**AC servo motor with built-in position feedback, 200 W**

**Who and why**
- A motor brand sells online to machine builders and repair shops. They need one axis motor that fits their machines, drives and cables.
- Most returns are transit damage or lost feedback.

**Performance**
- 200 W at 3000 r/min on 200 V three-phase: 0.64 N·m at 1.35 A, continuous at 40 °C; 1.91 N·m for short peaks
- Cogging at most 5% of rated torque, peak to peak
- Shaft load: 245 N radial, 25 mm from the flange face, with 74 N axial either way; bearing life 15,000 h
- Feedback: 1500 pulses a turn, index and three commutation signals; 5 V, at most 0.3 A
- No holding brake or fan

**Must fit**
- Flange 80 mm square; pilot 70 h7, 2.5 mm high; four M5 screws on a 95 mm circle, put in from the motor's side
- Plain shaft 11 h6, 30 mm from the flange face, with an M5 thread in its end
- Two M3 threads, 30 mm apart across the shaft, for an outside seal holder
- Existing cable plugs, from above: shell 14S-2 for power and earth, shell 20-29 for signals

**Size and mass**
- At most 170 mm behind the flange face and 90 mm above the axis, connectors included
- Otherwise inside the flange's square
- At most 2.6 kg

**Surroundings and handling**
- Oil at the shaft, coolant mist and dust around the body
- Survives a 100 g shock along the shaft in its carton
- The feedback unit can be replaced without disturbing the motor's bearings

**Making**
- 12,000 a year; a middle-priced product
- Our trade is small motors: winding, light machining and assembly. Our presses deliver one piece a stroke, and tools must pay back at this volume.

The designer's answer:

**What the shaft has to carry**

The rating is consistent: 0.64 N·m × 314 rad/s = 201 W. The drive supplies 1.35 A, so I need 0.47 N·m/A at the shaft, and the 1.91 N·m peak draws about 4.1 A.

The radial load sizes the front bearing. I put its centre 13.5 mm behind the flange face and the rear one 87.5 mm further back. The load then overhangs by 38.5 mm, which puts 245 × 38.5 / 87.5 = 108 N on the rear bearing and 353 N on the front. A wave washer preloads the pair with 89 N, so the front bearing can see 163 N of thrust. Its equivalent load is 0.56 × 353 + 1.8 × 163 ≈ 490 N. A 6202, rated 7.65 kN, lasts (7650/490)³ million turns, or about 21,000 h at 3000 r/min. A 6002 on the same shaft gives only about 9,000 h.

The shaft is C45. Its most stressed section is the end of the 12 mm seal land, 30.5 mm from the load: 7.5 N·m over 170 mm³ is 44 MPa. Even doubled for the sharp corner, that is 88 MPa, against about 250 MPa that this steel stands in rotating bending.

**Torque within the length**

The stator is 68 mm outside and 36 mm in the bore, with a 40 mm stack. Rated torque over twice the bore's volume is a shear of 8 kPa, normal for a closed motor without a fan.

Ferrite magnets have about 0.4 T of remanence against 1.05 T for samarium-cobalt. They would need a stack some 2.5 times as long, adding about 60 mm, and the motor would pass 170 mm. So I use Sm2Co17 on the rotor's surface. The magnetic gap is 0.8 mm; a 0.3 mm glass band takes part of it and leaves 0.5 mm of running clearance. I estimate 0.54 N·m/A in the gap when cold, which leaves something for heat and drag.

Coils on single teeth would have shorter ends, but they need a split stack or a needle that takes up slot room. The length allows ordinary coils, so I keep the stack in one piece: 18 slots, six poles and nine coils of 70 turns, each spanning three slots. An inserter draws them in together with their wedges. Their ends lie in three tiers with polyester film between. With about 0.18 m to a turn, a phase has 3.3 Ω, so the copper makes 3 × 1.35² × 3.3 = 18 W cold.

This slotting cogs every 20°. I split the magnets into two rows, 10° apart, so that the main ripple cancels.

Both cores are stamped from 0.5 mm electrical steel, 80 sheets each. The rotor's sheet would fit inside the stator's bore, but our presses deliver one piece a stroke, so it has its own die. A brass ring at each end of the rotor takes the balancing cuts; steel there would short the magnets' flux.

**A housing that lets a magnetised rotor in**

A single cast can would need draft: even 1° over 95 mm is 1.7 mm a side, all to be machined out of the bore. I extrude the frame in 6063 and close it with two A380 die castings, each turned where it locates. The frame has four flats, and its corners are cut back to a 78 mm round. That leaves 4 mm beside the heads of the customer's M5 screws; a full square would cover them.

Long tie bolts would join both brackets at once, but I want the rear bracket on before the rotor goes in. Each bracket therefore has its own four M3 screws and a dowel. The rear bearing, a 6201, is 32 mm outside and passes the 36 mm bore. The rotor goes in from the front, already carrying its bracket.

Aluminium outgrows steel by about 0.05 mm between the bearings at 50 K, so the rear bearing floats. The front one is fixed. The preload alone would let the 0.5 kg rotor move at about 18 g, and a dropped carton exceeds that. A stamped plate therefore clamps the outer ring with an estimated 1 kN, equal to about 200 g. It is open at one side, because the bearing and rotor are already on the shaft when it goes in.

**Keeping the glass disc true**

The lines are 0.07 mm apart at the beam's radius of 17.5 mm. A disc directly on the motor shaft would be cheaper, but its 0.7 mm gap to the sensor would depend on three housing parts, and the optics could be aligned only on the finished motor. A separate encoder with a coupling costs length and adds a twisting part.

I give the encoder two 6800 bearings and a hollow shaft that slides over a 6 mm stub on the motor shaft. An M3 centre screw clamps it against a shoulder: 2 kN × 0.12 × 3.65 mm ≈ 0.9 N·m of grip. A flat steel spring on two posts keeps its housing from turning, yet lets it follow the shaft's run-out. The disc is centred and the detector board aligned on the bench. On the motor, direct current holds the rotor while the encoder's shaft is turned to match; slots in the spring trim about 3° each way.

**Two plugs on top**

Both receptacles stand on hollow die-cast bases. Each base seats metal to metal on two lands, 0.75 mm high, inside a 1 mm soft gasket. The gasket is squeezed by 0.25 mm whatever the screws do, and the base's earth contact doesn't depend on rubber.

Three motor leads rise through a grommet in the frame; the fourth lead goes from the power receptacle to an earth screw. Fourteen signal wires, 65 mm or longer, are soldered on the bench. They let the receptacle stand 35 mm clear while the plug goes down through base and cover, and then they fold twice. That fold needs care from the fitter.

A lip seal closes the shaft, an O-ring the cover, and liquid gasket the frame's two joints.

**Order of work**

The wound stator is bonded into the frame from the rear, up to a step. Then come the rear bracket, the rotor with the front bracket, the power connector, the encoder, the cover and the signal connector. To replace an encoder, the fitter lifts the signal receptacle, unplugs it, takes off the cover and undoes the centre screw and two post screws. The motor's bearings stay shut, but the new encoder must be aligned to the rotor again.

**Check against the brief**

- Rated and peak torque, current, continuous duty at 40 °C: to be tested. The polyester films limit the winding to about 130 °C, below what the wire stands.
- Cogging: estimated at 2.6%; to be tested.
- Shaft load and life: met by calculation, about 21,000 h.
- Feedback: the disc carries 1500 lines, index and commutation tracks. Six line pairs at 30 mA and 60 mA for sensor and lamp make 0.24 A; to be tested. The line drivers aren't in the model yet and must be placed on the main board.
- Brake and fan: none, as asked.
- Flange, threads, plugs: met, with an 80 mm square, a 70 h7 pilot 2.5 mm high, four 5.5 mm holes on 95 mm, M5 in the shaft's end, two M3 30 mm apart, and shells 14S-2 and 20-29.
- Shaft: missed. The shaft is 12 mm thick for the first 3.5 mm from the flange face, so a hub has 26.5 mm of the 11 h6, not 30 mm. Before release the seal land must end at the flange face, which costs a hub the step it stops on.
- Length behind the flange: met, 151.5 mm over the cover screws.
- Height above the axis: met, 77.2 mm.
- Body inside the flange's square: met, 78 mm.
- Mass: estimated at 2.3 kg; to be weighed.
- Oil, mist and dust: to be tested. The power base's gasket is the weak spot: two of its sides overhang cooling grooves and bear on only about 1.9 of their 3 mm. Those grooves must move from 16 to 18 mm off the middle, which clears the gasket.
- Carton shock: about 200 g by the estimated clamp force; to be tested.
- Encoder replacement: met, with the realignment above.
- Cost and tool payback at 12,000 a year: not costed; parts, labour and tools must be priced before tools are ordered.

design.py (build123d, millimetres) builds the pieces and their assembly, and ends with product, the parts list, where each made piece names the folder of its shop programs. Its other words: bodies: what moves as one, the first standing still; joins: how the copies of a body hold; joints: a tree, each at 0 in the pose drawn; cables: drawn only; order: each copy with the way it comes from, and how far; show: about six seconds of the product at work; stands: false if it is held, hung or bolted down; mounted: what a wall, door or bench holds; in_place: wound, tied or threaded where it sits; yearly: how many are made in a year; spec: the ratings, loads, sizes and flows of such a product; drives: what moves each axis; tools: tool points with their payload. Part 1 of 2:

FILE: design.py
"""AC servo motor, 200 W, 200 V, 3000 r/min, with an optical incremental encoder.

The shaft lies along x and the flange face at x = 0. A piece that stands round the shaft is built
about its own z axis, which points to the shaft's free end; its y axis is up.
"""
from math import atan2, cos, degrees, radians, sin, sqrt, tan

from build123d import *


# ---- Common
wall_draft, core_draft = 1, 2.5              # die castings: outside, and on cores
cast_r = 0.8
lead_in, small_lead_in = 0.4, 0.3
slip = 0.03                             # a spigot is so much under its bore
bond = 0.04                             # play of a bonded seat
bearing_grip = 0.005                    # k5 under an inner ring
drill_point = 140
m3_clear, m3_head_bore = 3.4, 6
pitch_of = {2: 0.4, 2.5: 0.45, 3: 0.5, 5: 0.8}
washer_t, tooth_washer_t, spring_washer_t = 0.5, 0.4, 0.4

# ---- Front bracket: flange 80, pilot 70 h7, four M5 on a 95 circle
flange, flange_t, flange_clip = 80, 7, 4
axis_height = flange / 2
pilot_d, pilot_h, pilot_bore, recess_z = 70, 2.5, 67, 0.5
boss_d, boss_h, boss_bore = 35, 1.5, 12.6
boss_circle, boss_tap = 30, (4.5, 5.5)  # two M3; a tapped hole is (thread depth, drilled depth)
mount_circle, mount_hole = 95, 5.5
screw_circle = 78
front_angles = (60, 150, 240, 330)
rear_angles = (30, 120, 210, 300)       # the same pinwheel, as seen from behind
head_depth = 3.3
spigot_h, spigot_wall = 3, 3
front_web_z, front_hub_d = -3, 43
front_bearing, front_bearing_z = (15, 35, 11), -8       # 6202
collar_z, retainer_pinch = front_bearing_z - front_bearing[2], 0.15     # the outer ring stands so far out of its seat
front_hub_z = collar_z + retainer_pinch
seal = (12, 22, 5)                      # DIN 3760
relief_d, relief_z = 29, -6.5
retainer_circle, retainer_angles = 45, (90, 210, 330)
retainer_d, retainer_bore, retainer_t, retainer_gap = 54, 30, 1.5, 21
retainer_boss, retainer_tap, rib_t = 8, (7.5, 9), 3
dowel_d, dowel_length, dowel_in, dowel_hole = 3, 8, 5, 3.1      # ISO 2338
dowel_room = dowel_length - dowel_in + 0.5

# ---- Frame
frame_w, frame_flat, frame_length, frame_r = 78, 49, 95, 0.5
groove_w, groove_depth = 3.2, 2
side_grooves, top_grooves = (11, 16, 21), (16,)
frame_bore, stator_d = 67, 68
frame_tap = (9.5, 11)
frame_rear_x = -flange_t - frame_length
lead_hole, lead_hole_x, earth_x = 8, -87.5, -76.5
grommet_bore, grommet_collar, grommet_length = 6, (9.6, 1), 5.4
plate_size, plate_r, plate_t, plate_x = (44, 27), 3, 0.2, -36.5

# ---- Rear bracket, from its face on the frame
rear_t, rear_head_depth = 4.5, 1.2
pry_w, pry_depth, pry_in = 6, 0.8, 2
rear_bearing, rear_hub_z, rear_hub_d = (12, 32, 10), 5, 40      # 6201
rear_bearing_z, rear_float, rear_wall, rear_bore, web_sink = 6, 0.01, 2.5, 9, 0.5
rear_wave, wave_gap, wave_sink = (24.6, 31.4, 0.41), 2, 0.2     # Smalley SSB-0126, 89 N
rear_seat_z = rear_bearing_z - rear_bearing[2] - wave_gap
cover_bore, cover_spigot_h, cover_spigot_bore = 67, 6, 60
cover_spigot_d = cover_bore - 0.2       # the O-ring centres the cover
rear_end_z = -rear_t - cover_spigot_h
o_ring, o_groove_d, o_groove_w, o_groove_z = (64, 1.5), 64.6, 2, -7.2
rear_boss, rear_tap = 7, (6, 7)

# ---- Encoder cover, from its mouth
cover_d, cover_length, cover_wall, cover_r = 71.5, 41.5, 2.5, 1.5
cover_x = frame_rear_x - rear_t
pad_w, pad_top, pad_stock = 40, 36, 1.1
band_d, band_length = 70.8, 2           # turned round at the mouth, to pass the bracket's screws
cover_circle, cover_angles = 60, (70, 110, 250, 290)

# ---- Receptacles, MIL-DTL-5015: MS3102A14S-2P, 7/8-20 UNEF, and MS3102A20-29P, 1 1/4-18 UNEF
power = dict(x=-84, seat=frame_w / 2, flange=30, flange_t=2.5, holes=23, thread=22.2, pitch=25.4 / 20,
             height=14.3, bore=17.2, barrel=19, pin_top=13.5,
             window=(21, 10.5), window_x=1, screws=17.4)
signal = dict(x=-127.5, seat=pad_top, flange=38, flange_t=3, holes=29.4, thread=31.75, pitch=25.4 / 18,
              height=19, bore=26.7, barrel=28.5, pin_top=15,
              window=(30, 20), window_x=0, screws=26)
power_pins, signal_rings = 4.9, ((8.6, 11), (4.3, 5))
pin_d, cup_d, cup_length, barrel_length, insert_top = 1.6, 2.2, 4, 6, 5
base_top, base_over, base_r, base_wall, floor_top = 18.4, 0.5, 1.5, 2, 2.9      # heights from the seat
base_boss, base_tap, window_r = 6, (7.5, 9), 3.5
base_gasket_t, shell_gasket_t, shell_gap = 1, 1, 0.8
base_gasket_w, land_w, land_short, land_h = 3, 5.2, 10, 0.75
base_h, base_floor = base_top - land_h, floor_top - land_h
lug_t, lug_level = 0.8, power["seat"] + tooth_washer_t

# ---- Stator: 18 slots, nine coils of 70 turns of 0.5 wire, in star, 0.47 N m/A
sheet_t, sheets, stack_x = 0.5, 80, -40
stack = sheets * sheet_t
slots, stator_bore, tooth_w = 18, 36, 3.4
slot_mouth, slot_start, slot_centre = 1.8, 19, 26.2
slot_half = 180 / slots
slot_r = slot_centre * sin(radians(slot_half)) - tooth_w / 2
first_slot, weld_notch, weld_angles = 10, 3, (30, 150, 270)
liner_t, liner_over, liner_play = 0.25, 2, 0.02
wedge_t, wedge_centre, wedge_leg = 0.25, 20.3, 2       # its back lies on the tooth tips, and its legs lap the liner
coil_span, coil_straight, coil_neck, coil_rise, coil_end = 60, 2.5, 7, 8, 14.5
bundle_w, bundle_t = 6.2, 3.8                   # 23.6 mm2 for 16.3 of enamelled wire
coil_radius = dict(U=30, V=25.8, W=21.6)        # the three tiers of the coil ends
coil_start = dict(U=10, V=50, W=90)
film_t, film_over, film_arc = 0.35, 1, 340      # a strip of film lies round each tier
film_gap = dict(U=92, V=92, W=140)              # it is open at this angle, where it has a coil on one side only

# ---- Rotor: six poles, north and south in turn, in two rows half a slot pitch apart
poles, core_d, core_bore, core_holes = 6, 29, 16, (22.5, 2.5)
magnet_d, magnet_arc, band_t = 34.4, 54, 0.3
magnet_length = 19.5                    # the two rows leave end room between the balance rings
ring_d, ring_t = 34, 4

# ---- Shaft: 11 h6 x 30
shaft_d, shaft_out, shaft_step_z = 11, 30, 3.5      # a hub stops on the step, 1 or more clear of the boss
shaft_tap = (8, 10.5)                   # M5
seal_land_z, collar_d, knurl_grip, neck_d = -5.5, 20, 0.05, 15.5
clip_groove_w, clip_t, front_clip = 1.1, 1, (14.3, 1.7)     # DIN 471 15 x 1: its groove, its mean width
rear_bearing_x = frame_rear_x + rear_bearing_z
tail_d, stub_d, stub_length, stub_play = 8, 6, 9.5, 0.02
stub_tap, centre_d = (9.5, 11), 3.6     # M3 in a centre hole of 60 degrees
centre_depth = centre_d / 2 / tan(radians(30))

# ---- Encoder, 1500 pulses a turn, on a hollow shaft; from the housing's face toward the disc
post_circle, post_angles, post_length, post_flats = 55, (90, 270), 10, 5.5
housing_d, housing_t, housing_hub_d, notch_w, slot_travel = 55, 3.5, 24, 6.8, 3
leaf_t, leaf_d, leaf_bore, leaf_seat_z, leaf_pad, leaf_hole = 0.5, 38, 27, 4.5, 6.4, 2.7
arm_w, arm_offset, arm_root, short_arm_end, tab_reach, tab_length, leaf_r = 1.5, 22, 16, 8, 19, 8, 0.8
encoder_x = frame_rear_x + rear_end_z - post_length - leaf_t - leaf_seat_z
encoder_bearing, encoder_lip, lip_bore = (10, 19, 5), 1.5, 17       # two 6800
encoder_wave, spacer_d, spacer_length, spacer_play = (16, 18.7, 0.25), 12.5, 2, 0.1
pair_z = (encoder_lip, encoder_lip + encoder_bearing[2] + spacer_length)
encoder_clip, encoder_clip_z = (9.6, 1.3), pair_z[1] + encoder_bearing[2]       # DIN 471 10 x 1
housing_hub_z, encoder_seat_d = encoder_clip_z + 0.5, encoder_bearing[1] + bond / 2
encoder_nose_z, stub_room, shoulder_d, hub_d, hub_t = encoder_clip_z + 2, (10.5, 11.2), 12, 16, 2
disc_seat_d, spindle_z, spindle_flats, flat_length = 8, -11, 7, 2.4
stub_x = encoder_x + encoder_nose_z
stub_end_x = stub_x - stub_length
disc_d, disc_t, disc_z, disc_play = 39, 1, -2.6, 0.2
beam_r, lamp_d, lamp_length, lamp_rim = 17.5, 4.7, 4.6, (5.4, 0.4)  # the beam lies on the -x side
sensor_w, sensor_t, sensor_window = 5, 0.9, (2.4, 3.6, 0.3)         # optoQFN32, 0.7 under the disc
dust_bore, dust_wall, dust_h, dust_boss, dust_hole = 42, 1.5, 7, 5.5, 2.8
lamp_block, lamp_z, lamp_collar, lamp_top = (10.5, 10), -4.2, 8, -9.5
board_d, board_t, board_bore, board_notch, board_window = 55, 1.6, 9, 8.4, 9
board_circle, board_angles, board_hole = 48, (0, 140, 220), 3       # the main board follows the detector board's shift
detector_t, tongue_w, tongue_r, detector_head = 1, 13, 11, (23, 29.2, 23.5)
detector_screws, detector_hole = [(-26.5, -9), (-26.5, 9)], 2.5     # it can be shifted 0.25 each way
track_room_r, track_room_w, track_room_h = 15, 11.6, 0.5            # a recess in the housing, under the detector board
header_r, header_pitch, header_pins, header_hole, header_pin_d = 24.5, 1.27, 9, 0.65, 0.5
header_tail = 0.8                       # a pin stands so far out of each board
socket_y, socket_size, socket_pitch, socket_ways = 20, (16, 4.25, 2.9), 1, 14      # JST SH; its plug passes between the cover's screws
plug_out, plug_grip = 2, 0.06
lamp_pads, lamp_pad_hole = [(-9.5, -1.8), (-9.5, 1.8)], 0.7
board_top_z = -dust_h - board_t


def polar(diameter, angles):
    return [(diameter / 2 * cos(radians(a)), diameter / 2 * sin(radians(a))) for a in angles]


def lean(height, angle=core_draft):
    return abs(height) * tan(radians(angle))


def outline(points, plane=Plane.XY):
    """A closed sketch through (u, v) or (u, v, corner radius)."""
    with BuildSketch(plane) as sketch:
        with BuildLine():
            Polyline([p[:2] for p in points], close=True)
        make_face()
        for u, v, r in (p for p in points if len(p) == 3):
            fillet(sketch.vertices().sort_by_distance((u, v, 0))[0], r)
    return sketch.sketch


def half_section(points):
    """A sketch of (radius, z) to revolve about z."""
    return outline(points, Plane.XZ)


def tube_section(bore, outside, z0, z1):
    return half_section([(bore / 2, z0), (outside / 2, z0), (outside / 2, z1), (bore / 2, z1)])


def drafted(sketch, z0, z1, angle):
    """The sketch from z0 to z1; it narrows on the way by the die's draft."""
    start = Plane((0, 0, z0), z_dir=(0, 0, z1 - z0))
    with BuildPart() as body:
        extrude(Pos(0, 0, z0) * sketch, amount=abs(z1 - z0), dir=start.z_dir)
        draft(body.faces().filter_by(Plane.XY, reverse=True), start, angle)
    return body.part


def drilled(d, depth):
    """A blind hole with its point, from z = 0 down."""
    point = d / 2 / tan(radians(drill_point / 2))
    with BuildPart() as hole:
        revolve(half_section([(0, 0), (d / 2, 0), (d / 2, -depth), (0, -depth - point)]), Axis.Z)
    return hole.part


def tapped(d, thread, depth):
    """A blind thread and its core hole, from z = 0 down."""
    with BuildPart() as hole:
        add(drilled(d - pitch_of[d], depth))
        revolve(tube_section(0, d, -thread, 0), Axis.Z)
    return hole.part


def from_front(points, z):
    return Locations([(u, v, z) for u, v in points])


def from_behind(points, z):
    return Locations([Location((u, v, z), (180, 0, 0)) for u, v in points])


def at_level(shapes, z):
    return shapes.filter_by_position(Axis.Z, z - 0.001, z + 0.001).filter_by(lambda s: s.bounding_box().size.Z < 0.01)


def shoulders(part, places):
    """The round edges at these (diameter, z)."""
    return [e for d, z in places for e in at_level(part.edges(), z).filter_by(GeomType.CIRCLE) if abs(2 * e.radius - d) < 0.001]


def on_circle(sketch, diameter):
    """The corners of a sketch that lie on this circle."""
    return sketch.vertices().filter_by(lambda v: abs(Vector(v.X, v.Y).length - diameter / 2) < 0.01 and abs(v.Y) > 1)


front_dowel = polar(screw_circle, rear_angles[3:])
rear_dowel = polar(screw_circle, front_angles[2:3])


# ---------------------------------------------------------------- housing

def make_front_bracket():
    spigot_r, spigot_z = (frame_bore - slip) / 2, -flange_t - spigot_h
    pocket_r = frame_bore / 2 - spigot_wall
    with BuildPart() as bracket:
        with BuildSketch(Plane.XY.offset(-flange_t)) as plate:
            Rectangle(flange, flange)
            chamfer(plate.vertices(), flange_clip)
        extrude(amount=flange_t, taper=wall_draft)
        # Pilot ring, recess and boss
        revolve(half_section([
            (0, 0), (pilot_d / 2, 0), (pilot_d / 2, pilot_h - lead_in), (pilot_d / 2 - lead_in, pilot_h),
            (pilot_bore / 2, pilot_h), (pilot_bore / 2 - lean(pilot_h, 8), recess_z, cast_r),
            (boss_d / 2, recess_z), (boss_d / 2 - lean(boss_h, 8), boss_h), (0, boss_h)]), Axis.Z)
        # Spigot, and the pocket inside it
        revolve(half_section([(0, -flange_t), (spigot_r, -flange_t), (spigot_r, spigot_z + lead_in),
                              (spigot_r - lead_in, spigot_z), (0, spigot_z)]), Axis.Z)
        with BuildSketch(Plane.XY.offset(spigot_z)):
            Circle(pocket_r)
        extrude(amount=front_web_z - spigot_z, taper=core_draft, mode=Mode.SUBTRACT)
        # Bearing hub with the retainer's three bosses, and a rib from each
        with BuildSketch(mode=Mode.PRIVATE) as hub:
            Circle(front_hub_d / 2)
            with Locations(polar(retainer_circle, retainer_angles)):
                Circle(retainer_boss / 2)
            fillet(on_circle(hub, front_hub_d), 2)
        add(drafted(hub.sketch, front_web_z, front_hub_z, core_draft))
        with BuildSketch(Plane.XY.offset(front_web_z)):
            with PolarLocations(pocket_r - 2, 3, retainer_angles[0]):
                Rectangle(8, rib_t)
        extrude(amount=-flange_t - front_web_z, taper=core_draft)
        fillet(at_level(bracket.edges(), front_web_z), cast_r)
        # Shaft hole, seal seat, room for the circlip, bearing seat H7
        seal_r, seat_r = seal[1] / 2, front_bearing[1] / 2
        revolve(half_section([
            (0, boss_h), (boss_bore / 2, boss_h), (boss_bore / 2, 0), (seal_r, 0), (seal_r, relief_z + lead_in),
            (seal_r + lead_in, relief_z), (relief_d / 2, relief_z), (relief_d / 2, front_bearing_z),
            (seat_r, front_bearing_z), (seat_r, front_hub_z + lead_in), (seat_r + lead_in, front_hub_z),
            (0, front_hub_z)]), Axis.Z, mode=Mode.SUBTRACT)
        with PolarLocations(mount_circle / 2, 4, 45):
            Hole(mount_hole / 2)
        with Locations(polar(screw_circle, front_angles)):
            CounterBoreHole(m3_clear / 2, m3_head_bore / 2, head_depth)
        with from_front(polar(boss_circle, (0, 180)), boss_h):
            add(tapped(3, *boss_tap), mode=Mode.SUBTRACT)
        with from_behind(polar(retainer_circle, retainer_angles), front_hub_z):
            add(tapped(3, *retainer_tap), mode=Mode.SUBTRACT)
        with from_behind(front_dowel, -flange_t):
            add(drilled(dowel_hole, dowel_room), mode=Mode.SUBTRACT)
    return bracket.part


def body_outline(grooved):
    """A round with four flats; the frame's flats have cooling grooves."""
    with BuildSketch() as sketch:
        Circle(frame_w / 2 - 0.01)
        Rectangle(frame_w, frame_flat)
        Rectangle(frame_flat, frame_w)
        if grooved:
            with Locations([(s * frame_w / 2, t * g) for g in side_grooves for s in (-1, 1) for t in (-1, 1)]):
                Rectangle(2 * groove_depth, groove_w, mode=Mode.SUBTRACT)
            with Locations([(t * g, s * frame_w / 2) for g in top_grooves for s in (-1, 1) for t in (-1, 1)]):
                Rectangle(groove_w, 2 * groove_depth, mode=Mode.SUBTRACT)
        fillet(sketch.vertices(), frame_r if grooved else cast_r)
    return sketch.sketch


def base_screws(kind):
    """The two screws inside a connector base, as (x, y) of the product."""
    return [(kind["x"], s * kind["screws"] / 2) for s in (-1, 1)]


def make_frame():
    with BuildPart() as frame:
        extrude(body_outline(grooved=True), amount=frame_length, dir=(0, 0, -1))
        # The bore's step stops the stator
        front_r, rear_r, step_z = frame_bore / 2, stator_d / 2, stack_x + flange_t
        revolve(half_section([
            (0, 0), (front_r + lead_in, 0), (front_r, -lead_in), (front_r, step_z), (rear_r, step_z),
            (rear_r, lead_in - frame_length), (rear_r + lead_in, -frame_length), (0, -frame_length)]),
            Axis.Z, mode=Mode.SUBTRACT)
        with from_front(polar(screw_circle, front_angles), 0):
            add(tapped(3, *frame_tap), mode=Mode.SUBTRACT)
        with from_behind(polar(screw_circle, rear_angles), -frame_length):
            add(tapped(3, *frame_tap), mode=Mode.SUBTRACT)
        for place in (from_front(front_dowel, 0), from_behind(rear_dowel, -frame_length)):
            with place:
                add(drilled(dowel_d - 0.2, dowel_in + 0.6), mode=Mode.SUBTRACT)
                Hole(dowel_d / 2, dowel_in)
        # Under the power base: the leads' hole, the base's two threads and the earth screw's
        with BuildSketch(Plane.XZ):
            with Locations((0, lead_hole_x + flange_t)):
                Circle(lead_hole / 2)
            with Locations([(y, x + flange_t) for x, y in [*base_screws(power), (earth_x, 0)]]):
                Circle(3 / 2)
        extrude(amount=-frame_w, mode=Mode.SUBTRACT)
    return frame.part


rear_bosses = polar(cover_circle, cover_angles) + polar(post_circle, post_angles)


def rear_pocket(floor_z):
    """The room behind the web; it leaves bosses for the cover's screws and the encoder's posts."""
    with BuildSketch() as rim:
        Circle(cover_spigot_bore / 2)
        with Locations(polar(cover_circle, cover_angles)):
            Circle(rear_boss / 2, mode=Mode.SUBTRACT)
        with PolarLocations((post_circle + rear_boss) / 2, len(post_angles), post_angles[0]):
            SlotCenterToCenter(rear_boss, rear_boss, mode=Mode.SUBTRACT)
        fillet(on_circle(rim, cover_spigot_bore), 1.2)
    with BuildPart() as pocket:
        add(drafted(rim.sketch, rear_end_z, floor_z, core_draft))
        fillet(at_level(pocket.edges(), floor_z), cast_r)
    return pocket.part


def make_rear_bracket():
    front_r, rear_r = (stator_d - slip) / 2, cover_spigot_d / 2
    hub_r, wall_z, floor_z = rear_hub_d / 2, rear_seat_z - rear_wall, web_sink - rear_t
    with BuildPart() as bracket:
        add(drafted(body_outline(grooved=False), 0, -rear_t, wall_draft))
        with BuildSketch():
            Circle(front_r - 1)
        extrude(amount=-rear_t, mode=Mode.SUBTRACT)
        # Spigots for frame and cover, O-ring groove, web and bearing hub
        inner_r, seat_r = stator_d / 2 - spigot_wall, (rear_bearing[1] + rear_float) / 2
        revolve(half_section([
            (rear_bore / 2, rear_seat_z), (seat_r, rear_seat_z), (seat_r, rear_hub_z - lead_in),
            (seat_r + lead_in, rear_hub_z), (hub_r - lean(rear_hub_z), rear_hub_z), (hub_r, -web_sink, cast_r),
            (inner_r - lean(spigot_h, 5), -web_sink, cast_r), (inner_r, spigot_h), (front_r - lead_in, spigot_h),
            (front_r, spigot_h - lead_in), (front_r, 0), (front_r, -rear_t), (rear_r, -rear_t),
            (rear_r, o_groove_z + o_groove_w / 2), (o_groove_d / 2, o_groove_z + o_groove_w / 2),
            (o_groove_d / 2, o_groove_z - o_groove_w / 2), (rear_r, o_groove_z - o_groove_w / 2),
            (rear_r, rear_end_z + lead_in), (rear_r - lead_in, rear_end_z), (hub_r + 2, rear_end_z),
            (hub_r + 2, wall_z), (rear_bore / 2, wall_z)]), Axis.Z)
        add(rear_pocket(floor_z), mode=Mode.SUBTRACT)
        revolve(half_section([(seat_r, floor_z), (hub_r - 0.5, floor_z), (hub_r - 0.5 - lean(wall_z - floor_z, 4), wall_z, 1.5),
                              (rear_bore / 2, wall_z), (rear_bore / 2, rear_seat_z), (seat_r, rear_seat_z)]), Axis.Z)
        fillet(shoulders(bracket, [(rear_hub_d - 1, floor_z)]), cast_r)
        revolve(tube_section(0, 2 * seat_r, rear_seat_z, floor_z + 1), Axis.Z, mode=Mode.SUBTRACT)
        # A notch at each side takes a blade that prises the bracket off
        with Locations([(s * frame_w / 2, 0, 0) for s in (-1, 1)]):
            Box(2 * pry_in, pry_w, 2 * pry_depth, mode=Mode.SUBTRACT)
        with from_behind(polar(screw_circle, rear_angles), -rear_t):
            CounterBoreHole(m3_clear / 2, m3_head_bore / 2, rear_head_depth)
        with Locations(rear_dowel):
            Hole(dowel_hole / 2)
        with from_behind(rear_bosses, rear_end_z):
            add(tapped(3, *rear_tap), mode=Mode.SUBTRACT)
    return bracket.part


def cover_outline(top):
    """The cover's mouth: a round with a flat pad."""
    with BuildSketch() as sketch:
        Circle(cover_d / 2)
        Rectangle(pad_w, top, align=(Align.CENTER, Align.MIN))
        fillet(sketch.vertices().filter_by(lambda v: 1 < v.Y < top - 1), 2)
    return sketch.sketch


def cover_blank():
    """The cover's outside as cast, with stock on the pad."""
    with BuildPart() as blank:
        add(drafted(cover_outline(pad_top + pad_stock), 0, -cover_length, wall_draft))
        fillet(at_level(blank.edges(), -cover_length).filter_by(GeomType.CIRCLE).sort_by(SortBy.LENGTH)[-1], cover_r)
    return blank.part


def make_encoder_cover():
    bore_r, room_r = cover_bore / 2, cover_bore / 2 - 0.4
    seat_z, end_z = -cover_spigot_h - 0.5, cover_wall - cover_length
    with BuildPart() as cover:
        add(cover_blank())
        split(bisect_by=Plane.XZ.offset(-pad_top))
        revolve(half_section([(0, 0), (bore_r + lead_in, 0), (bore_r, -2 * lead_in), (bore_r, seat_z), (room_r, seat_z),
                              (room_r - lean(end_z - seat_z, 1.5), end_z, cover_r), (0, end_z)]), Axis.Z, mode=Mode.SUBTRACT)
        revolve(tube_section(band_d, 2 * cover_d, -band_length, 0), Axis.Z, mode=Mode.SUBTRACT)
        with Locations(polar(cover_circle, cover_angles)):
            Hole(m3_clear / 2)
        # The window through which the harness is plugged in, and the base's two threads
        with BuildSketch(Plane.XZ):
            with Locations((0, signal["x"] - cover_x)):
                RectangleRounded(*signal["window"][::-1], window_r)
            with Locations([(y, x - cover_x) for x, y in base_screws(signal)]):
                Circle(3 / 2)
        extrude(amount=-pad_top, mode=Mode.SUBTRACT)
    return cover.part


def make_bearing_retainer():
    """Open at one side, so that it slides in behind the bearing, which it clamps with about 1 kN."""
    with BuildPart() as retainer:
        with BuildSketch() as plate:
            Circle(retainer_d / 2)
            Circle(retainer_bore / 2, mode=Mode.SUBTRACT)
            Rectangle(retainer_gap, retainer_d, align=(Align.CENTER, Align.MAX), mode=Mode.SUBTRACT)
            with Locations(polar(retainer_circle, retainer_angles)):
                Circle(m3_clear / 2, mode=Mode.SUBTRACT)
        extrude(amount=retainer_t)
    return retainer.part


def make_rating_plate():
    with BuildPart() as plate:
        with BuildSketch():
            RectangleRounded(*plate_size, plate_r)
        extrude(amount=plate_t)
    return plate.part


# ---------------------------------------------------------------- connectors

def corner_holes(kind):
    return [(s * kind["holes"] / 2, t * kind["holes"] / 2) for s in (-1, 1) for t in (-1, 1)]


def connector_base(kind):
    foot = kind["flange"] + base_over
    room = foot - 2 * (lean(base_h, wall_draft) + base_wall)
    with BuildPart() as base:
        with BuildSketch():
            RectangleRounded(foot, foot, base_r)
        extrude(amount=base_h, taper=wall_draft)
        # Hollow, with a boss in each corner
        with BuildSketch(mode=Mode.PRIVATE) as hollow:
            Rectangle(room, room)
            with Locations([(1.1 * x, 1.1 * y) for x, y in corner_holes(kind)]):
                RectangleRounded(base_boss + kind["holes"] / 10, base_boss + kind["holes"] / 10, base_boss / 2, mode=Mode.SUBTRACT)
            fillet(hollow.vertices().filter_by(lambda v: max(abs(v.X), abs(v.Y)) > room / 2 - 0.01), 1.4)
        add(drafted(hollow.sketch, base_h, base_floor, 1.5), mode=Mode.SUBTRACT)
        fillet(at_level(base.edges(), base_floor), cast_r)
        with BuildSketch(Plane.XY.offset(base_floor)):
            with Locations((kind["window_x"], 0)):
                RectangleRounded(*kind["window"], window_r)
        extrude(amount=-base_floor, taper=core_draft, mode=Mode.SUBTRACT)
        # Two lands seat on bare metal: they limit the gasket's squeeze, and carry the screws' force and the earth
        with BuildSketch():
            with Locations([(0, y) for x, y in base_screws(kind)]):
                RectangleRounded(kind["flange"] - land_short, land_w, base_r)
        extrude(amount=-land_h, taper=core_draft)
        with Locations([(0, y, base_floor) for x, y in base_screws(kind)]):
            Hole(m3_clear / 2, base_floor + land_h)
        with from_front(corner_holes(kind), base_h):
            add(tapped(3, *base_tap), mode=Mode.SUBTRACT)
    return base.part


def make_power_base():
    return connector_base(power)


def make_signal_base():
    return connector_base(signal)


def base_gasket(kind):
    """A frame round the base's two lands, of soft nitrile, 50 Shore A."""
    opening = kind["flange"] - 2 * base_gasket_w
    with BuildPart() as gasket:
        with BuildSketch():
            RectangleRounded(kind["flange"], kind["flange"], base_r)
            RectangleRounded(opening, opening, base_r, mode=Mode.SUBTRACT)
        extrude(amount=base_gasket_t)
    return gasket.part


def make_power_base_gasket():
    return base_gasket(power)


def make_signal_base_gasket():
    return base_gasket(signal)


def shell_flange(kind):
    with BuildSketch() as sketch:
        RectangleRounded(kind["flange"], kind["flange"], 3.5)
        Circle(kind["barrel"] / 2, mode=Mode.SUBTRACT)
        with Locations(corner_holes(kind)):
            Circle(3.2 / 2, mode=Mode.SUBTRACT)
    return sketch.sketch


def shell_gasket(kind):
    with BuildPart() as gasket:
        extrude(shell_flange(kind), amount=shell_gasket_t, dir=(0, 0, 1))
    return gasket.part


def make_power_shell_gasket():
    return shell_gasket(power)


def make_signal_shell_gasket():
    return shell_gasket(signal)


def shell(kind):
    """The coupling thread is drawn as rings."""
    top, crest, pitch = kind["flange_t"] + kind["height"], kind["thread"] / 2, kind["pitch"]
    root, bore_r = crest - 0.5 * pitch, kind["bore"] / 2
    turns = int((kind["height"] - 3.5) / pitch)
    first = top - 2 - turns * pitch
    thread = [p for k in range(turns) for p in ((root, first + k * pitch), (crest, first + (k + 0.4) * pitch),
                                                 (crest, first + (k + 0.6) * pitch))]
    with BuildPart() as body:
        extrude(shell_flange(kind), amount=kind["flange_t"], dir=(0, 0, 1))
        revolve(half_section([
            (bore_r, -barrel_length), (kind["barrel"] / 2, -barrel_length), (kind["barrel"] / 2, kind["flange_t"]),
            (root, kind["flange_t"]), *thread, (root, top - 2), (root - 0.3, top - 0.5), (root - 0.8, top),
            (bore_r + 0.3, top), (bore_r, top - 0.3)]), Axis.Z)
        # The key that clocks the plug
        with Locations((0, -bore_r, insert_top)):
            Box(2, 2.4, top - insert_top - 1.5, align=(Align.CENTER, Align.CENTER, Align.MIN))
    return body.part


def make_power_shell():
    return shell(power)


def make_signal_shell():
    return shell(signal)


power["pins"] = [(s * power_pins / 2, t * power_pins / 2) for s, t in ((-1, -1), (-1, 1), (1, -1), (1, 1))]
signal["pins"] = [p for r, n in signal_rings for p in polar(2 * r, [110 + 360 * k / n for k in range(n)])] + [(0, 0)]


def insert(kind):
    with BuildPart() as body:
        with BuildSketch(Plane.XY.offset(-barrel_length)):
            Circle(kind["bore"] / 2)
            with Locations(kind["pins"]):
                Circle(pin_d / 2, mode=Mode.SUBTRACT)
        extrude(amount=barrel_length + insert_top)
    return body.part


def make_power_insert():
    return insert(power)


def make_signal_insert():
    return insert(signal)


def contact(kind):
    """A size 16 pin with its solder cup."""
    end, top = -barrel_length - cup_length, kind["pin_top"]
    with BuildPart() as pin:
        revolve(half_section([(0, end), (cup_d / 2, end), (cup_d / 2, -barrel_length), (pin_d / 2, -barrel_length),
                              (pin_d / 2, top, 0.6), (0, top)]), Axis.Z)
    return pin.part


def make_power_contact():
    return contact(power)


def make_signal_contact():
    return contact(signal)


def make_earth_lug():
    """A ring terminal for M3 with its tag bent up."""
    with BuildPart() as lug:
        with BuildSketch():
            Circle(3.2)
            Rectangle(5, 3, align=(Align.MAX, Align.CENTER))
            Circle(1.6, mode=Mode.SUBTRACT)
        extrude(amount=lug_t)
        with Locations((-5, 0, 0)):
            Box(2.2, 3, 3, align=(Align.CENTER, Align.CENTER, Align.MIN))
    return lug.part


def make_lead_grommet():
    """Keeps the phase leads off the frame; z = 0 is the face of its collar that seats."""
    r, (collar, high) = lead_hole / 2 + 0.1, grommet_collar
    with BuildPart() as grommet:
        revolve(half_section([(grommet_bore / 2, -grommet_length, 0.3), (r, -grommet_length, 0.3), (r, 0), (collar / 2, 0),
                              (collar / 2, high, 0.4), (grommet_bore / 2, high, 0.6)]), Axis.Z)
    return grommet.part


# ---------------------------------------------------------------- stator

def slot_room(inset, start):
    """A slot along x between two parallel teeth, from the radius start to its round floor."""
    r, half = slot_r - inset, radians(slot_half)
    corner = (start, r / cos(half) - (slot_centre - start) * tan(half))
    tangent = (slot_centre - r * sin(half), r * cos(half))
    with BuildSketch() as sketch:
        with BuildLine():
            Polyline((tangent[0], -tangent[1]), (corner[0], -corner[1]), corner, tangent)
            ThreePointArc(tangent, (slot_centre + r, 0), (tangent[0], -tangent[1]))
        make_face()
    return sketch.sketch


def stator_slot():
    with BuildSketch() as sketch:
        add(slot_room(0, slot_start))
        with Locations((slot_start, 0)):
            Rectangle(4, slot_mouth)
    return sketch.sketch


def make_stator_lamination():
    """The rotor's sheet, which fits in its bore, has a die of its own, for the press gives one piece a stroke."""
    with BuildPart() as sheet:
        with BuildSketch():
            Circle((stator_d - bond) / 2)
            Circle(stator_bore / 2, mode=Mode.SUBTRACT)
            with PolarLocations(0, slots, first_slot):
                add(stator_slot(), mode=Mode.SUBTRACT)
            # The stack is welded along these notches, and a fixture clocks it by them in the frame
            with Locations(polar(stator_d, weld_angles)):
                Circle(weld_notch / 2, mode=Mode.SUBTRACT)
        extrude(amount=sheet_t)
    return sheet.part


slot_sin, slot_cos = sin(radians(slot_half)), cos(radians(slot_half))
liner_r = slot_r - liner_play - liner_t
liner_leg = (slot_centre - (liner_r + liner_t) * slot_sin - slot_start - liner_play) / slot_cos     # up to the tooth tips
liner_length = stack + 2 * liner_over
wedge_r = liner_r - liner_play - (slot_centre - wedge_centre) * slot_sin - wedge_t


def flank(centre, r, along=0):
    """The point at which a circle in the slot runs parallel to the tooth, or one further out along that line."""
    return centre - r * slot_sin + along * slot_cos, r * slot_cos + along * slot_sin


def mirrored(point):
    return point[0], -point[1]


def slot_film(centre, r, thickness, leg, side):
    """A U of film, with its legs along the teeth; its back lies toward the yoke (side 1) or the bore (side -1)."""
    with BuildPart() as film:
        with BuildSketch():
            with BuildLine():
                Polyline(flank(centre, r), flank(centre, r, -side * leg), flank(centre, r + thickness, -side * leg), flank(centre, r + thickness))
                mirror(about=Plane.XZ)
                for radius in (r, r + thickness):
                    ThreePointArc(flank(centre, radius), (centre + side * radius, 0), mirrored(flank(centre, radius)))
            make_face()
        extrude(amount=liner_length / 2, both=True)
    return film.part


def make_slot_liner():
    """A strip of film, rolled to the slot's floor; z = 0 is its middle."""
    return slot_film(slot_centre, liner_r, liner_t, liner_leg, 1)


def make_slot_wedge():
    """Cups the coil's side inside the liner, so that the way from wire to steel is 3 long."""
    return slot_film(wedge_centre, wedge_r, wedge_t, wedge_leg, -1)


def bundle_section(inner, inner_x, outer, outer_x):
    """Two arcs about the x axis, each through a corner and a point on that axis, and the lines between them."""
    with BuildSketch() as sketch:
        with BuildLine():
            ThreePointArc(mirrored(inner), (inner_x, 0), inner)
            Line(inner, outer)
            ThreePointArc(outer, (outer_x, 0), mirrored(outer))
            Line(mirrored(outer), mirrored(inner))
        make_face()
    return sketch.sketch


def coil_past(radius):
    """The degrees by which an end turn passes its slot."""
    return degrees(bundle_w / 2 / radius)


def coil(radius):
    """Two sides, three slots apart, and an end turn at each end in its phase's tier. The turns are one bundle."""
    straight, neck, rise, end = (stack / 2 + h for h in (coil_straight, coil_neck, coil_rise, coil_end))
    cup_r, floor_r, past = wedge_r - liner_play, liner_r - liner_play, coil_past(radius)
    half_w = floor_r - liner_play - wedge_t
    side = bundle_section(flank(wedge_centre, cup_r), wedge_centre - cup_r,
                          flank(slot_centre, half_w, sqrt(floor_r ** 2 - half_w ** 2)), slot_centre + floor_r)
    inner_r, outer_r = radius - bundle_t / 2, radius + bundle_t / 2
    tier = bundle_section(*polar(2 * inner_r, [past]), inner_r, *polar(2 * outer_r, [past]), outer_r)
    with BuildPart() as turn:
        revolve(tube_section(2 * inner_r, 2 * outer_r, rise, end), Axis.Z, coil_span + 2 * past)
        fillet(at_level(turn.edges(), end).filter_by(GeomType.LINE), 4.5)
        fillet(at_level(turn.edges(), end).filter_by(GeomType.CIRCLE), 1.4)
    with BuildPart() as leg:
        extrude(side, amount=straight, dir=(0, 0, 1))
        loft([Pos(0, 0, straight) * side.face(), Pos(0, 0, neck) * tier.face()], ruled=True)
        extrude(Pos(0, 0, neck) * tier, amount=rise - neck, dir=(0, 0, 1))
    with BuildPart() as bundle:
        add(turn.part, rotation=(0, 0, -past))
        with PolarLocations(0, 2, 0, coil_span, endpoint=True):
            add(leg.part)
        mirror(about=Plane.XY)
    return bundle.part


def make_coil_u():
    return coil(coil_radius["U"])


def make_coil_v():
    return coil(coil_radius["V"])


def make_coil_w():
    return coil(coil_radius["W"])


def film_r(phase):
    return coil_radius[phase] + bundle_t / 2 + liner_play


def film_span(phase):
    """From the stack's face: a separator covers the end turns, and the outer wrap the coils' necks as well."""
    return liner_over if phase == "U" else coil_neck, coil_end + film_over


def end_film(phase):
    """The strip round this phase's tier; z = 0 is its middle."""
    near, far = film_span(phase)
    with BuildPart() as film:
        revolve(tube_section(2 * film_r(phase), 2 * (film_r(phase) + film_t), (near - far) / 2, (far - near) / 2), Axis.Z, film_arc)
    return film.part


def make_end_wrap():
    """Between phase U and the frame."""
    return end_film("U")


def make_outer_separator():
    """Between phases V and U."""
    return end_film("V")


def make_inner_separator():
    """Between phases W and V."""
    return end_film("W")


# ---------------------------------------------------------------- rotor

def shaft_steps():
    """(diameter, z at which it ends), from the free end back."""
    return [(shaft_d, shaft_step_z), (seal[0], seal_land_z), (front_bearing[0] + bearing_grip, collar_z),
            (collar_d, stack_x + ring_t), (core_bore + knurl_grip, stack_x - stack - ring_t), (neck_d, rear_bearing_x),
            (rear_bearing[0] + bearing_grip, rear_bearing_x - rear_bearing[2]), (tail_d, stub_x),
            (stub_d - stub_play, stub_end_x)]


def stepped(start, steps):
    """The half section of a shaft whose steps run down from z = start."""
    points = [(0, start)]
    for d, end in steps:
        points += [(d / 2, start), (d / 2, end)]
        start = end
    return half_section(points + [(0, start)])


def make_shaft():
    steps = shaft_steps()
    with BuildPart() as shaft:
        revolve(stepped(shaft_out, steps), Axis.Z)
        chamfer(shoulders(shaft, [(shaft_d, shaft_out), (steps[1][0], steps[0][1]), (steps[2][0], steps[1][1]),
                                  steps[6], steps[8]]), lead_in)
        chamfer(shoulders(shaft, [steps[4]]), lead_in / 2)
        revolve(tube_section(front_clip[0], collar_d, front_bearing_z, front_bearing_z + clip_groove_w), Axis.Z, mode=Mode.SUBTRACT)
        with Locations((0, 0, shaft_out)):
            add(tapped(5, *shaft_tap), mode=Mode.SUBTRACT)
        # The thread for the encoder's centre screw
        revolve(half_section([(0, stub_end_x), (centre_d / 2, stub_end_x), (0, stub_end_x + centre_depth)]), Axis.Z, mode=Mode.SUBTRACT)
        with from_behind([(0, 0)], stub_end_x):
            add(tapped(3, *stub_tap), mode=Mode.SUBTRACT)
    return shaft.part


def make_rotor_lamination():
    with BuildPart() as sheet:
        with BuildSketch():
            Circle(core_d / 2)
            Circle(core_bore / 2, mode=Mode.SUBTRACT)
            with PolarLocations(core_holes[0] / 2, poles):
                Circle(core_holes[1] / 2, mode=Mode.SUBTRACT)
        extrude(amount=sheet_t)
    return sheet.part


def make_balance_ring():
    with BuildPart() as ring:
        revolve(tube_section(core_bore, ring_d, 0, ring_t), Axis.Z)
        chamfer(ring.edges().filter_by(GeomType.CIRCLE), lead_in)
    return ring.part


def make_magnet():
    with BuildPart() as magnet:
        revolve(tube_section(core_d + bond, magnet_d, 0, magnet_length), Axis.Z, magnet_arc)
    return magnet.part


def make_magnet_band():
    with BuildPart() as band:
        revolve(tube_section(magnet_d, magnet_d + 2 * band_t, 0, stack), Axis.Z)
    return band.part


# ---------------------------------------------------------------- encoder

def post_slots(width):
    with BuildSketch() as sketch:
        with PolarLocations(post_circle / 2, len(post_angles), post_angles[0]):
            SlotCenterToCenter(slot_travel, width, rotation=90)
    return sketch.sketch


def header_window(more=0):
    with BuildSketch() as sketch:
        with Locations((-header_r, 0)):
            SlotCenterToCenter((header_pins - 1) * header_pitch - 0.6, 3.2 + more, rotation=90)
    return sketch.sketch


def track_recess():
    """It runs into the header's window; the detector board lies on its rim, and covers it."""
    half = track_room_w / 2
    rim = outline([(-header_r, -half), (-track_room_r, -half, 1), (-track_room_r, half, 1), (-header_r, half)])
    return drafted(rim, 0, track_room_h, 2 * core_draft)


def housing_outline():
    with BuildSketch() as sketch:
        Circle(housing_d / 2)
        with Locations((-detector_head[1], 0)):
            RectangleRounded(12, detector_head[2] + 1, 1, align=(Align.MIN, Align.CENTER))
        # Notches pass the screws of the posts
        add(post_slots(notch_w), mode=Mode.SUBTRACT)
        by_the_lobe = sketch.vertices().sort_by_distance((-housing_d / 2, -detector_head[2] / 2, 0))[0]
        fillet([*on_circle(sketch, housing_d), by_the_lobe], cast_r)
    return sketch.sketch


# The leaf spring is laid out with its arms along x and y, and then turned so that the long arms end on the posts
long_arm_end = sqrt((post_circle / 2) ** 2 - arm_offset ** 2)
leaf_turn = post_angles[0] - degrees(atan2(arm_offset, long_arm_end))


def swung(points, angle):
    """Points (u, v), turned about the axis."""
    c, s = cos(radians(angle)), sin(radians(angle))
    return [(c * u - s * v, s * u + c * v) for u, v in points]


leaf_screws = swung([(-arm_offset, -short_arm_end), (arm_offset, short_arm_end)], leaf_turn)


def make_encoder_housing():
    seat_r = encoder_seat_d / 2
    with BuildPart() as housing:
        add(drafted(housing_outline(), housing_t, 0, wall_draft))
        with BuildSketch(Plane.XY.offset(housing_t)):
            Circle(housing_hub_d / 2)
        extrude(amount=housing_hub_z - housing_t, taper=core_draft)
        fillet(shoulders(housing, [(housing_hub_d, housing_t)]), cast_r)
        # Two pads carry the leaf spring clear of the plate
        with BuildSketch(Plane.XY.offset(housing_t)):
            with Locations(leaf_screws):
                Circle(leaf_pad / 2)
        extrude(amount=leaf_seat_z - housing_t, taper=2 * core_draft)
        # One bore takes both bearings
        revolve(half_section([(0, 0), (lip_bore / 2, 0), (lip_bore / 2, encoder_lip), (seat_r, encoder_lip),
                              (seat_r, housing_hub_z - lead_in), (seat_r + lead_in, housing_hub_z), (0, housing_hub_z)]),
                Axis.Z, mode=Mode.SUBTRACT)
        # A window keeps the metal off the header's solder pads, and a recess off the detector board's tracks and vias
        add(drafted(header_window(), housing_t, 0, core_draft), mode=Mode.SUBTRACT)
        add(track_recess(), mode=Mode.SUBTRACT)
        with Locations(polar(board_circle, board_angles) + leaf_screws):
            Hole(2.5 / 2)
        with Locations(detector_screws):
            Hole(2 / 2)
    return housing.part


def sharp_corners(sketch):
    edges = sketch.face().outer_wire().order_edges()
    corners = [a @ 1 for a, b in zip(edges, [*edges[1:], edges[0]]) if (a % 1).get_angle(b % 0) > 10]
    return [sketch.vertices().sort_by_distance(corner)[0] for corner in corners]


def leaf_outline():
    """A ring with two tabs; from each, a long arm runs to a post and a short one, square to it, to the housing."""
    inner, outer = arm_offset - arm_w / 2, arm_offset + arm_w / 2
    tab = [(tab_length - arm_root, inner - tab_length), (-arm_root, inner), (long_arm_end, inner), (long_arm_end, outer),
           (-tab_reach, outer), (-outer, tab_reach), (-outer, -short_arm_end), (-inner, -short_arm_end), (-inner, arm_root),
           (tab_length - inner, arm_root - tab_length)]
    with BuildSketch() as sketch:
        Circle(leaf_d / 2)
        for turn in (0, 180):
            add(outline(swung(tab[::-1], leaf_turn + turn)))
        with Locations(leaf_screws):
            Circle(leaf_pad / 2)
        add(post_slots(leaf_pad))
        fillet(sharp_corners(sketch.sketch_local), leaf_r)
    return sketch.sketch


def make_encoder_leaf():
    """Keeps the housing from turning (1100 N m/rad), and lets it follow the shaft sideways (30 to 70 N/mm) and along the axis (1.4 N/mm)."""
    with BuildPart() as leaf:
        with BuildSketch():
            add(leaf_outline())
            Circle(leaf_bore / 2, mode=Mode.SUBTRACT)
            with Locations(leaf_screws):
                Circle(leaf_hole / 2, mode=Mode.SUBTRACT)
            # The slots trim the encoder's angle by 3 degrees each way
            add(post_slots(m3_clear), mode=Mode.SUBTRACT)
        extrude(amount=leaf_t)
    return leaf.part


def encoder_shaft_steps():
    return [(encoder_bearing[0] + bearing_grip, encoder_lip), (shoulder_d, disc_z + hub_t), (hub_d, disc_z), (disc_seat_d, spindle_z)]


def make_encoder_shaft():
    """Slides over the motor shaft's stub up to its shoulder, against which the centre screw clamps it: 0.9 N m of grip for 0.03 at full acceleration."""
    steps = encoder_shaft_steps()
    with BuildPart() as shaft:
        revolve(stepped(encoder_nose_z, steps), Axis.Z)
        revolve(tube_section(encoder_clip[0], hub_d, encoder_clip_z, encoder_clip_z + clip_groove_w), Axis.Z, mode=Mode.SUBTRACT)
        with Locations((0, 0, encoder_nose_z)):
            add(drilled(stub_d - 0.2, stub_room[1]), mode=Mode.SUBTRACT)
            Hole(stub_d / 2, stub_room[0])
            Hole(m3_clear / 2)
        chamfer(shoulders(shaft, [(steps[0][0], encoder_nose_z), (stub_d, encoder_nose_z), steps[3]]), small_lead_in)
        # Two flats take the key that turns it to the rotor's poles
        with PolarLocations(spindle_flats / 2, 2):
            with Locations((0, 0, spindle_z)):
                Box(disc_seat_d, disc_seat_d, flat_length, align=(Align.MIN, Align.CENTER, Align.MIN), mode=Mode.SUBTRACT)
    return shaft.part


def make_bearing_spacer():
    """Between the inner rings of the encoder's bearings; it sets the wave washer's height."""
    with BuildPart() as spacer:
        revolve(tube_section(encoder_bearing[0] + spacer_play, spacer_d, 0, spacer_length), Axis.Z)
    return spacer.part


def make_code_disc():
    """Its play on the seat lets it be centred by its tracks."""
    with BuildPart() as disc:
        revolve(tube_section(disc_seat_d + disc_play, disc_d, 0, disc_t), Axis.Z)
    return disc.part


def make_opto_sensor():
    with BuildPart() as sensor:
        Box(sensor_w, sensor_w, sensor_t - sensor_window[2], align=(Align.CENTER, Align.CENTER, Align.MIN))
        with Locations((0, 0, sensor_t)):
            Box(*sensor_window, align=(Align.CENTER, Align.CENTER, Align.MAX))
    return sensor.part


def make_dust_ring():
    """Shuts the disc in between housing and main board, and carries the lamp."""
    inner_r, outer_r, taper = dust_bore / 2, dust_bore / 2 + dust_wall, lean(dust_h, wall_draft)
    with BuildPart() as ring:
        with BuildSketch(mode=Mode.PRIVATE) as wall:
            Circle(outer_r)
            with Locations(polar(board_circle, board_angles)):
                Circle(dust_boss / 2)
            fillet(on_circle(wall, 2 * outer_r), 1)
        add(drafted(wall.sketch, -dust_h, 0, wall_draft))
        revolve(half_section([(0, 0), (inner_r + taper, 0), (inner_r, -dust_h), (0, -dust_h)]), Axis.Z, mode=Mode.SUBTRACT)
        with BuildSketch(Plane.XY.offset(-dust_h)):
            with Locations((-outer_r + 0.3, 0)):
                RectangleRounded(*lamp_block, 1, align=(Align.MIN, Align.CENTER))
        extrude(amount=lamp_z + dust_h, taper=wall_draft)
        with BuildSketch(Plane.XY.offset(-dust_h)):
            with Locations((-beam_r, 0)):
                Circle(lamp_collar / 2)
        extrude(amount=lamp_top + dust_h, taper=wall_draft)
        # The detector board passes under the wall
        with BuildSketch():
            with Locations((-outer_r, 0)):
                Rectangle(8, tongue_w + 1)
        extrude(amount=-detector_t - 0.2, taper=core_draft, mode=Mode.SUBTRACT)
        with Locations((-beam_r, 0)):
            Hole((lamp_d + 0.1) / 2)
        with Locations(polar(board_circle, board_angles)):
            Hole(dust_hole / 2)
    return ring.part


def make_lamp():
    """TO-46 can with a collimating lens; z = 0 is the face of its rim that seats."""
    with BuildPart() as lamp:
        revolve(half_section([(0, -lamp_rim[1]), (lamp_rim[0] / 2, -lamp_rim[1]), (lamp_rim[0] / 2, 0), (lamp_d / 2, 0),
                              (lamp_d / 2, lamp_length, 1.5), (0, lamp_length)]), Axis.Z)
        with Locations([(0, s * 1.27, -lamp_rim[1]) for s in (-1, 1)]):
            Cylinder(0.25, 1, align=(Align.CENTER, Align.CENTER, Align.MAX))
    return lamp.part


# A board is built with its parts' side up; it faces the cover, so that its x is the encoder's -x.
def turned_over(points):
    return [(-u, v) for u, v in points]


header_holes = [(header_r, header_pitch * (k - (header_pins - 1) / 2)) for k in range(header_pins)]


def main_board_outline():
    with BuildSketch() as sketch:
        Circle(board_d / 2)
        with Locations(polar(post_circle, post_angles)):
            Circle(board_notch / 2, mode=Mode.SUBTRACT)
        Circle(board_bore / 2, mode=Mode.SUBTRACT)
        with Locations((beam_r, 0)):
            Circle(board_window / 2, mode=Mode.SUBTRACT)
    return sketch.sketch


def make_main_board():
    with BuildPart() as board:
        extrude(main_board_outline(), amount=board_t, dir=(0, 0, 1))
        with Locations(turned_over(polar(board_circle, board_angles))):
            Hole(board_hole / 2)
        with Locations(turned_over(lamp_pads)):
            Hole(lamp_pad_hole / 2)
        with Locations(header_holes):
            Hole(header_hole / 2)
    return board.part


def detector_board_outline():
    near, far, width = detector_head
    half = [(tongue_r, tongue_w / 2, 1), (near, tongue_w / 2, 0.6), (near, width / 2, 1), (far, width / 2, 1)]
    return outline(half + [(u, -v, r) for u, v, r in half[::-1]])


def make_detector_board():
    with BuildPart() as board:
        extrude(detector_board_outline(), amount=detector_t, dir=(0, 0, 1))
        with Locations(turned_over(detector_screws)):
            Hole(detector_hole / 2)
        with Locations(header_holes):
            Hole(header_hole / 2)
    return board.part


def make_board_header():
    """Stacking header between the two boards; z = 0 is the detector board's top."""
    with BuildPart() as header:
        with Locations((header_r, 0, 0)):
            Box(2.1, header_pins * header_pitch, dust_h - detector_t, align=(Align.CENTER, Align.CENTER, Align.MIN))
        with Locations(header_holes):
            Hole(header_pin_d / 2 - 0.02)
    return header.part


def make_header_contact():
    with BuildPart() as pin:
        revolve(tube_section(0, header_pin_d, -header_tail, dust_h + board_t + header_tail), Axis.Z)
    return pin.part


def plug_nose(grip=0):
    """The part of the plug inside the socket, with its key."""
    with BuildSketch(Plane.XZ.offset(-socket_size[1] / 2)) as sketch:
        with Locations((0, socket_size[2] / 2)):
            Rectangle(socket_size[0] - 1.4 + grip, socket_size[2] - 1.2)
        with Locations((socket_size[0] / 4, socket_size[2] - 0.6)):
            Rectangle(1.5, 0.6)
    return sketch.sketch


def make_harness_socket():
    with BuildPart() as socket:
        Box(*socket_size, align=(Align.CENTER, Align.CENTER, Align.MIN))
        extrude(plug_nose(), amount=socket_size[1] - 1, mode=Mode.SUBTRACT)
    return socket.part


def make_harness_plug():
    with BuildPart() as plug:
        extrude(plug_nose(plug_grip), amount=socket_size[1] - 1)
        with Locations((0, (socket_size[1] + plug_out) / 2, socket_size[2] / 2)):
            Box(socket_size[0] - 0.6, plug_out, socket_size[2] - 0.6)
    return plug.part

# ---------------------------------------------------------------- standard parts

def ball_row(bore, outside, width, play=0):
    """The section of the balls' track."""
    with BuildSketch(Plane.XZ) as sketch:
        with Locations(((bore + outside) / 4, width / 2)):
            Circle(0.15 * (outside - bore) + play)
    return sketch.sketch


def inner_ring(bore, outside, width):
    with BuildPart() as ring:
        revolve(tube_section(bore, bore + 0.32 * (outside - bore), 0, width), Axis.Z)
        chamfer(shoulders(ring, [(bore, 0), (bore, width)]), min(0.6, width / 16))
        revolve(ball_row(bore, outside, width, 0.02), Axis.Z, mode=Mode.SUBTRACT)
    return ring.part


def outer_ring(bore, outside, width):
    """With both shields, and the balls as one ring."""
    lip_r, land_r = (bore + 0.35 * (outside - bore)) / 2, (bore + 0.7 * (outside - bore)) / 2
    with BuildPart() as ring:
        revolve(half_section([(lip_r, 0.3), (land_r, 0.3), (land_r, 0), (outside / 2, 0), (outside / 2, width),
                              (land_r, width), (land_r, width - 0.3), (lip_r, width - 0.3), (lip_r, width - 0.6),
                              (land_r, width - 0.6), (land_r, 0.6), (lip_r, 0.6)]), Axis.Z)
        chamfer(shoulders(ring, [(outside, 0), (outside, width)]), min(0.6, width / 16))
        revolve(ball_row(bore, outside, width), Axis.Z)
    return ring.part


def make_shaft_seal():
    """Its back is at z = 0, and its lip faces the machine's oil; the rubber case is 0.2 over its seat."""
    bore_r, case_r, width = seal[0] / 2, seal[1] / 2 + 0.1, seal[2]
    with BuildPart() as lip:
        revolve(half_section([(case_r, 0), (case_r, width), (case_r - 1.3, width), (case_r - 1.3, 1.2),
                              (bore_r + 1.6, 1.2), (bore_r + 1.6, width - 0.8), (bore_r + 0.5, width - 0.8),
                              (bore_r - 0.15, width - 1.6), (bore_r + 0.7, 1.2), (bore_r + 0.7, 0)]), Axis.Z)
    return lip.part


def circlip(groove_d, width):
    """DIN 471."""
    with BuildPart() as clip:
        with BuildSketch():
            with Locations((0, -0.3 * width)):
                Circle(groove_d / 2 + width)
            with Locations([(s * (width + 0.7), groove_d / 2 + width - 0.3) for s in (-1, 1)]):
                Circle(width + 0.1)
                Circle(width / 2, mode=Mode.SUBTRACT)
            Circle(groove_d / 2, mode=Mode.SUBTRACT)
            Rectangle(1.6, groove_d, align=(Align.CENTER, Align.MIN), mode=Mode.SUBTRACT)
        extrude(amount=clip_t)
    return clip.part


def make_circlip():
    return circlip(*front_clip)


def make_encoder_circlip():
    return circlip(*encoder_clip)


def wave_washer(bore, outside, thickness, gap):
    """Three waves; drawn pressed down, a little into what it bears on."""
    with BuildPart() as washer:
        for angle in range(5, 360, 10):
            height = ((gap - thickness) / 2 + wave_sink) * sin(radians(3 * (angle - 5)))
            with BuildSketch(Plane.XZ.rotated((0, 0, angle))):
                with Locations(((outside + bore) / 4, height)):
                    Rectangle((outside - bore) / 2, thickness)
        loft()
    return washer.part


def make_wave_washer():
    """3.8 high when free."""
    return wave_washer(*rear_wave, wave_gap)


def make_encoder_wave_washer():
    """2.6 high when free, and 33 N/mm stiff: it presses the outer rings apart with 20 N."""
    return wave_washer(*encoder_wave, spacer_length)


def make_o_ring():
    with BuildPart() as ring:
        Torus((o_groove_d + cover_bore) / 4, o_ring[1] / 2)     # as stretched into its groove
    return ring.part


def shank(d, length):
    tip = 0.72 * pitch_of[d]
    return [(0, -length), (d / 2 - tip, -length), (d / 2, tip - length), (d / 2, 0)]


def cap_screw(length):
    """ISO 4762, M3."""
    with BuildPart() as screw:
        revolve(half_section(shank(3, length) + [(2.75, 0), (2.75, 2.7), (2.5, 3), (0, 3)]), Axis.Z)
        with BuildSketch(Plane.XY.offset(3)):
            RegularPolygon(2.5 / 2, 6, major_radius=False)
        extrude(amount=-1.65, mode=Mode.SUBTRACT)
    return screw.part


def pan_screw(d, length):
    """ISO 7045."""
    head, high = {2: (4, 1.6), 2.5: (5, 2.1), 3: (5.6, 2.4)}[d]
    with BuildPart() as screw:
        revolve(half_section(shank(d, length) + [(head / 2, 0), (head / 2, high, 0.55 * high), (0, high)]), Axis.Z)
        for turn in (0, 90):
            extrude(outline([(-d / 2, high), (d / 2, high), (d / 6, 0.4 * high), (-d / 6, 0.4 * high)], Plane.XZ.rotated((0, 0, turn))),
                    amount=d / 8, both=True, mode=Mode.SUBTRACT)
    return screw.part


def washer(bore, outside, thickness=washer_t):
    with BuildPart() as ring:
        revolve(tube_section(bore, outside, 0, thickness), Axis.Z)
    return ring.part


def make_receptacle_washer():
    """DIN 137 A, 0.8 high when free, pressed flat; it keeps the shell's earth contact as the gasket sets by up to 0.1."""
    return washer(3.2, 6, spring_washer_t)


def make_toothed_washer():
    """DIN 6797 A, pressed flat; its teeth cut through the paint."""
    with BuildPart() as ring:
        with BuildSketch():
            Circle(6 / 2)
            Circle(3.2 / 2, mode=Mode.SUBTRACT)
            with PolarLocations(6 / 2, 6):
                Rectangle(1.4, 1, mode=Mode.SUBTRACT)
        extrude(amount=tooth_washer_t)
    return ring.part


def make_dowel():
    with BuildPart() as pin:
        revolve(tube_section(0, dowel_d, 0, dowel_length), Axis.Z)
        chamfer(pin.edges().filter_by(GeomType.CIRCLE), 0.3)
    return pin.part


post_stud, post_thread = 5, 6


def make_encoder_post():
    with BuildPart() as post:
        with BuildSketch():
            RegularPolygon(post_flats / 2, 6, major_radius=False)
        extrude(amount=post_length)
        revolve(half_section(shank(3, post_stud) + [(0, 0)]), Axis.Z)
        with Locations((0, 0, post_length)):
            Hole(3 / 2, post_thread)
    return post.part


# ---------------------------------------------------------------- places

def on_axis(x, u=0, v=0, turn=0):
    """A piece's z along the shaft, toward its free end."""
    return Location(Plane.YZ) * Location((u, v + axis_height, x), (0, 0, turn))


def facing_back(x, u=0, v=0):
    return on_axis(x, u, v) * Rot(0, 180, 0)


def on_top(x, y, height):
    return Location((x, y, axis_height + height))


def base_level(kind):
    return kind["seat"] + land_h


def shell_level(kind):
    return base_level(kind) + base_h + shell_gap


def gasket_place(kind, level, thickness, gap):
    return on_top(kind["x"], 0, level - (thickness - gap) / 2)


stack_middle = stack_x - stack / 2
slot_angles = [first_slot + 360 / slots * k for k in range(slots)]
magnet_places = [(row, 360 / poles * k + slot_half * row) for row in (0, 1) for k in range(poles)]
shell_screws = [(k["x"] + x, y, shell_level(k) + k["flange_t"]) for k in (power, signal) for x, y in corner_holes(k)]
leaf_x = encoder_x + leaf_seat_z


def film_places(phase):
    """At the stack's front and rear."""
    return [on_axis(stack_middle + s * (stack + sum(film_span(phase))) / 2, turn=film_gap[phase] + (360 - film_arc) / 2) for s in (1, -1)]


if __name__ == "__main__":
    stator_lamination, rotor_lamination = make_stator_lamination(), make_rotor_lamination()
    slot_liner, slot_wedge, magnet, balance_ring = make_slot_liner(), make_slot_wedge(), make_magnet(), make_balance_ring()
    coil_u, coil_v, coil_w = make_coil_u(), make_coil_v(), make_coil_w()
    power_contact, signal_contact, header_contact = make_power_contact(), make_signal_contact(), make_header_contact()
    bracket_screw, short_screw, cover_screw, board_screw = cap_screw(12), pan_screw(3, 8), cap_screw(40), pan_screw(2.5, 12)
    detector_screw, leaf_screw, encoder_screw, receptacle_screw = pan_screw(2, 4), pan_screw(2.5, 4), pan_screw(3, 6), pan_screw(3, 10)
    small_washer, sealing_washer, toothed_washer = washer(3.2, 6), washer(3.05, 6), make_toothed_washer()
    end_wrap, outer_separator, inner_separator = make_end_wrap(), make_outer_separator(), make_inner_separator()
    encoder_inner_ring, encoder_outer_ring = inner_ring(*encoder_bearing), outer_ring(*encoder_bearing)
    dowel, post, receptacle_washer = make_dowel(), make_encoder_post(), make_receptacle_washer()
    assembly = Compound(children=[
        on_axis(-flange_t) * make_frame(),  # Frame-1
        on_axis(0) * make_front_bracket(),  # Front bracket-1
        on_axis(frame_rear_x) * make_rear_bracket(),  # Rear bracket-1
        on_axis(cover_x) * make_encoder_cover(),  # Encoder cover-1
        on_top(plate_x, 0, frame_w / 2) * make_rating_plate(),  # Rating plate-1
        *[on_axis(-head_depth, u, v) * bracket_screw for u, v in polar(screw_circle, front_angles)],  # Bracket screw
        *[facing_back(cover_x + rear_head_depth, u, v) * bracket_screw for u, v in polar(screw_circle, rear_angles)],  # Bracket screw
        on_axis(-flange_t - dowel_in, *front_dowel[0]) * dowel,  # Dowel-1
        facing_back(frame_rear_x + dowel_in, *rear_dowel[0]) * dowel,  # Dowel-2
        *[facing_back(cover_x - cover_length, u, v) * sealing_washer for u, v in polar(cover_circle, cover_angles)],  # Sealing washer
        *[facing_back(cover_x - cover_length - washer_t, u, v) * cover_screw for u, v in polar(cover_circle, cover_angles)],  # Cover screw
        on_axis(frame_rear_x + o_groove_z) * make_o_ring(),  # Cover O-ring-1
        *[on_axis(stack_x - sheet_t * (k + 1)) * stator_lamination for k in range(sheets)],  # Stator lamination
        *[on_axis(stack_middle, turn=a) * slot_liner for a in slot_angles],  # Slot liner
        *[on_axis(stack_middle, turn=a) * slot_wedge for a in slot_angles],  # Slot wedge
        *[on_axis(stack_middle, turn=coil_start["U"] + 120 * k) * coil_u for k in range(3)],  # Coil U
        *[on_axis(stack_middle, turn=coil_start["V"] + 120 * k) * coil_v for k in range(3)],  # Coil V
        *[on_axis(stack_middle, turn=coil_start["W"] + 120 * k) * coil_w for k in range(3)],  # Coil W
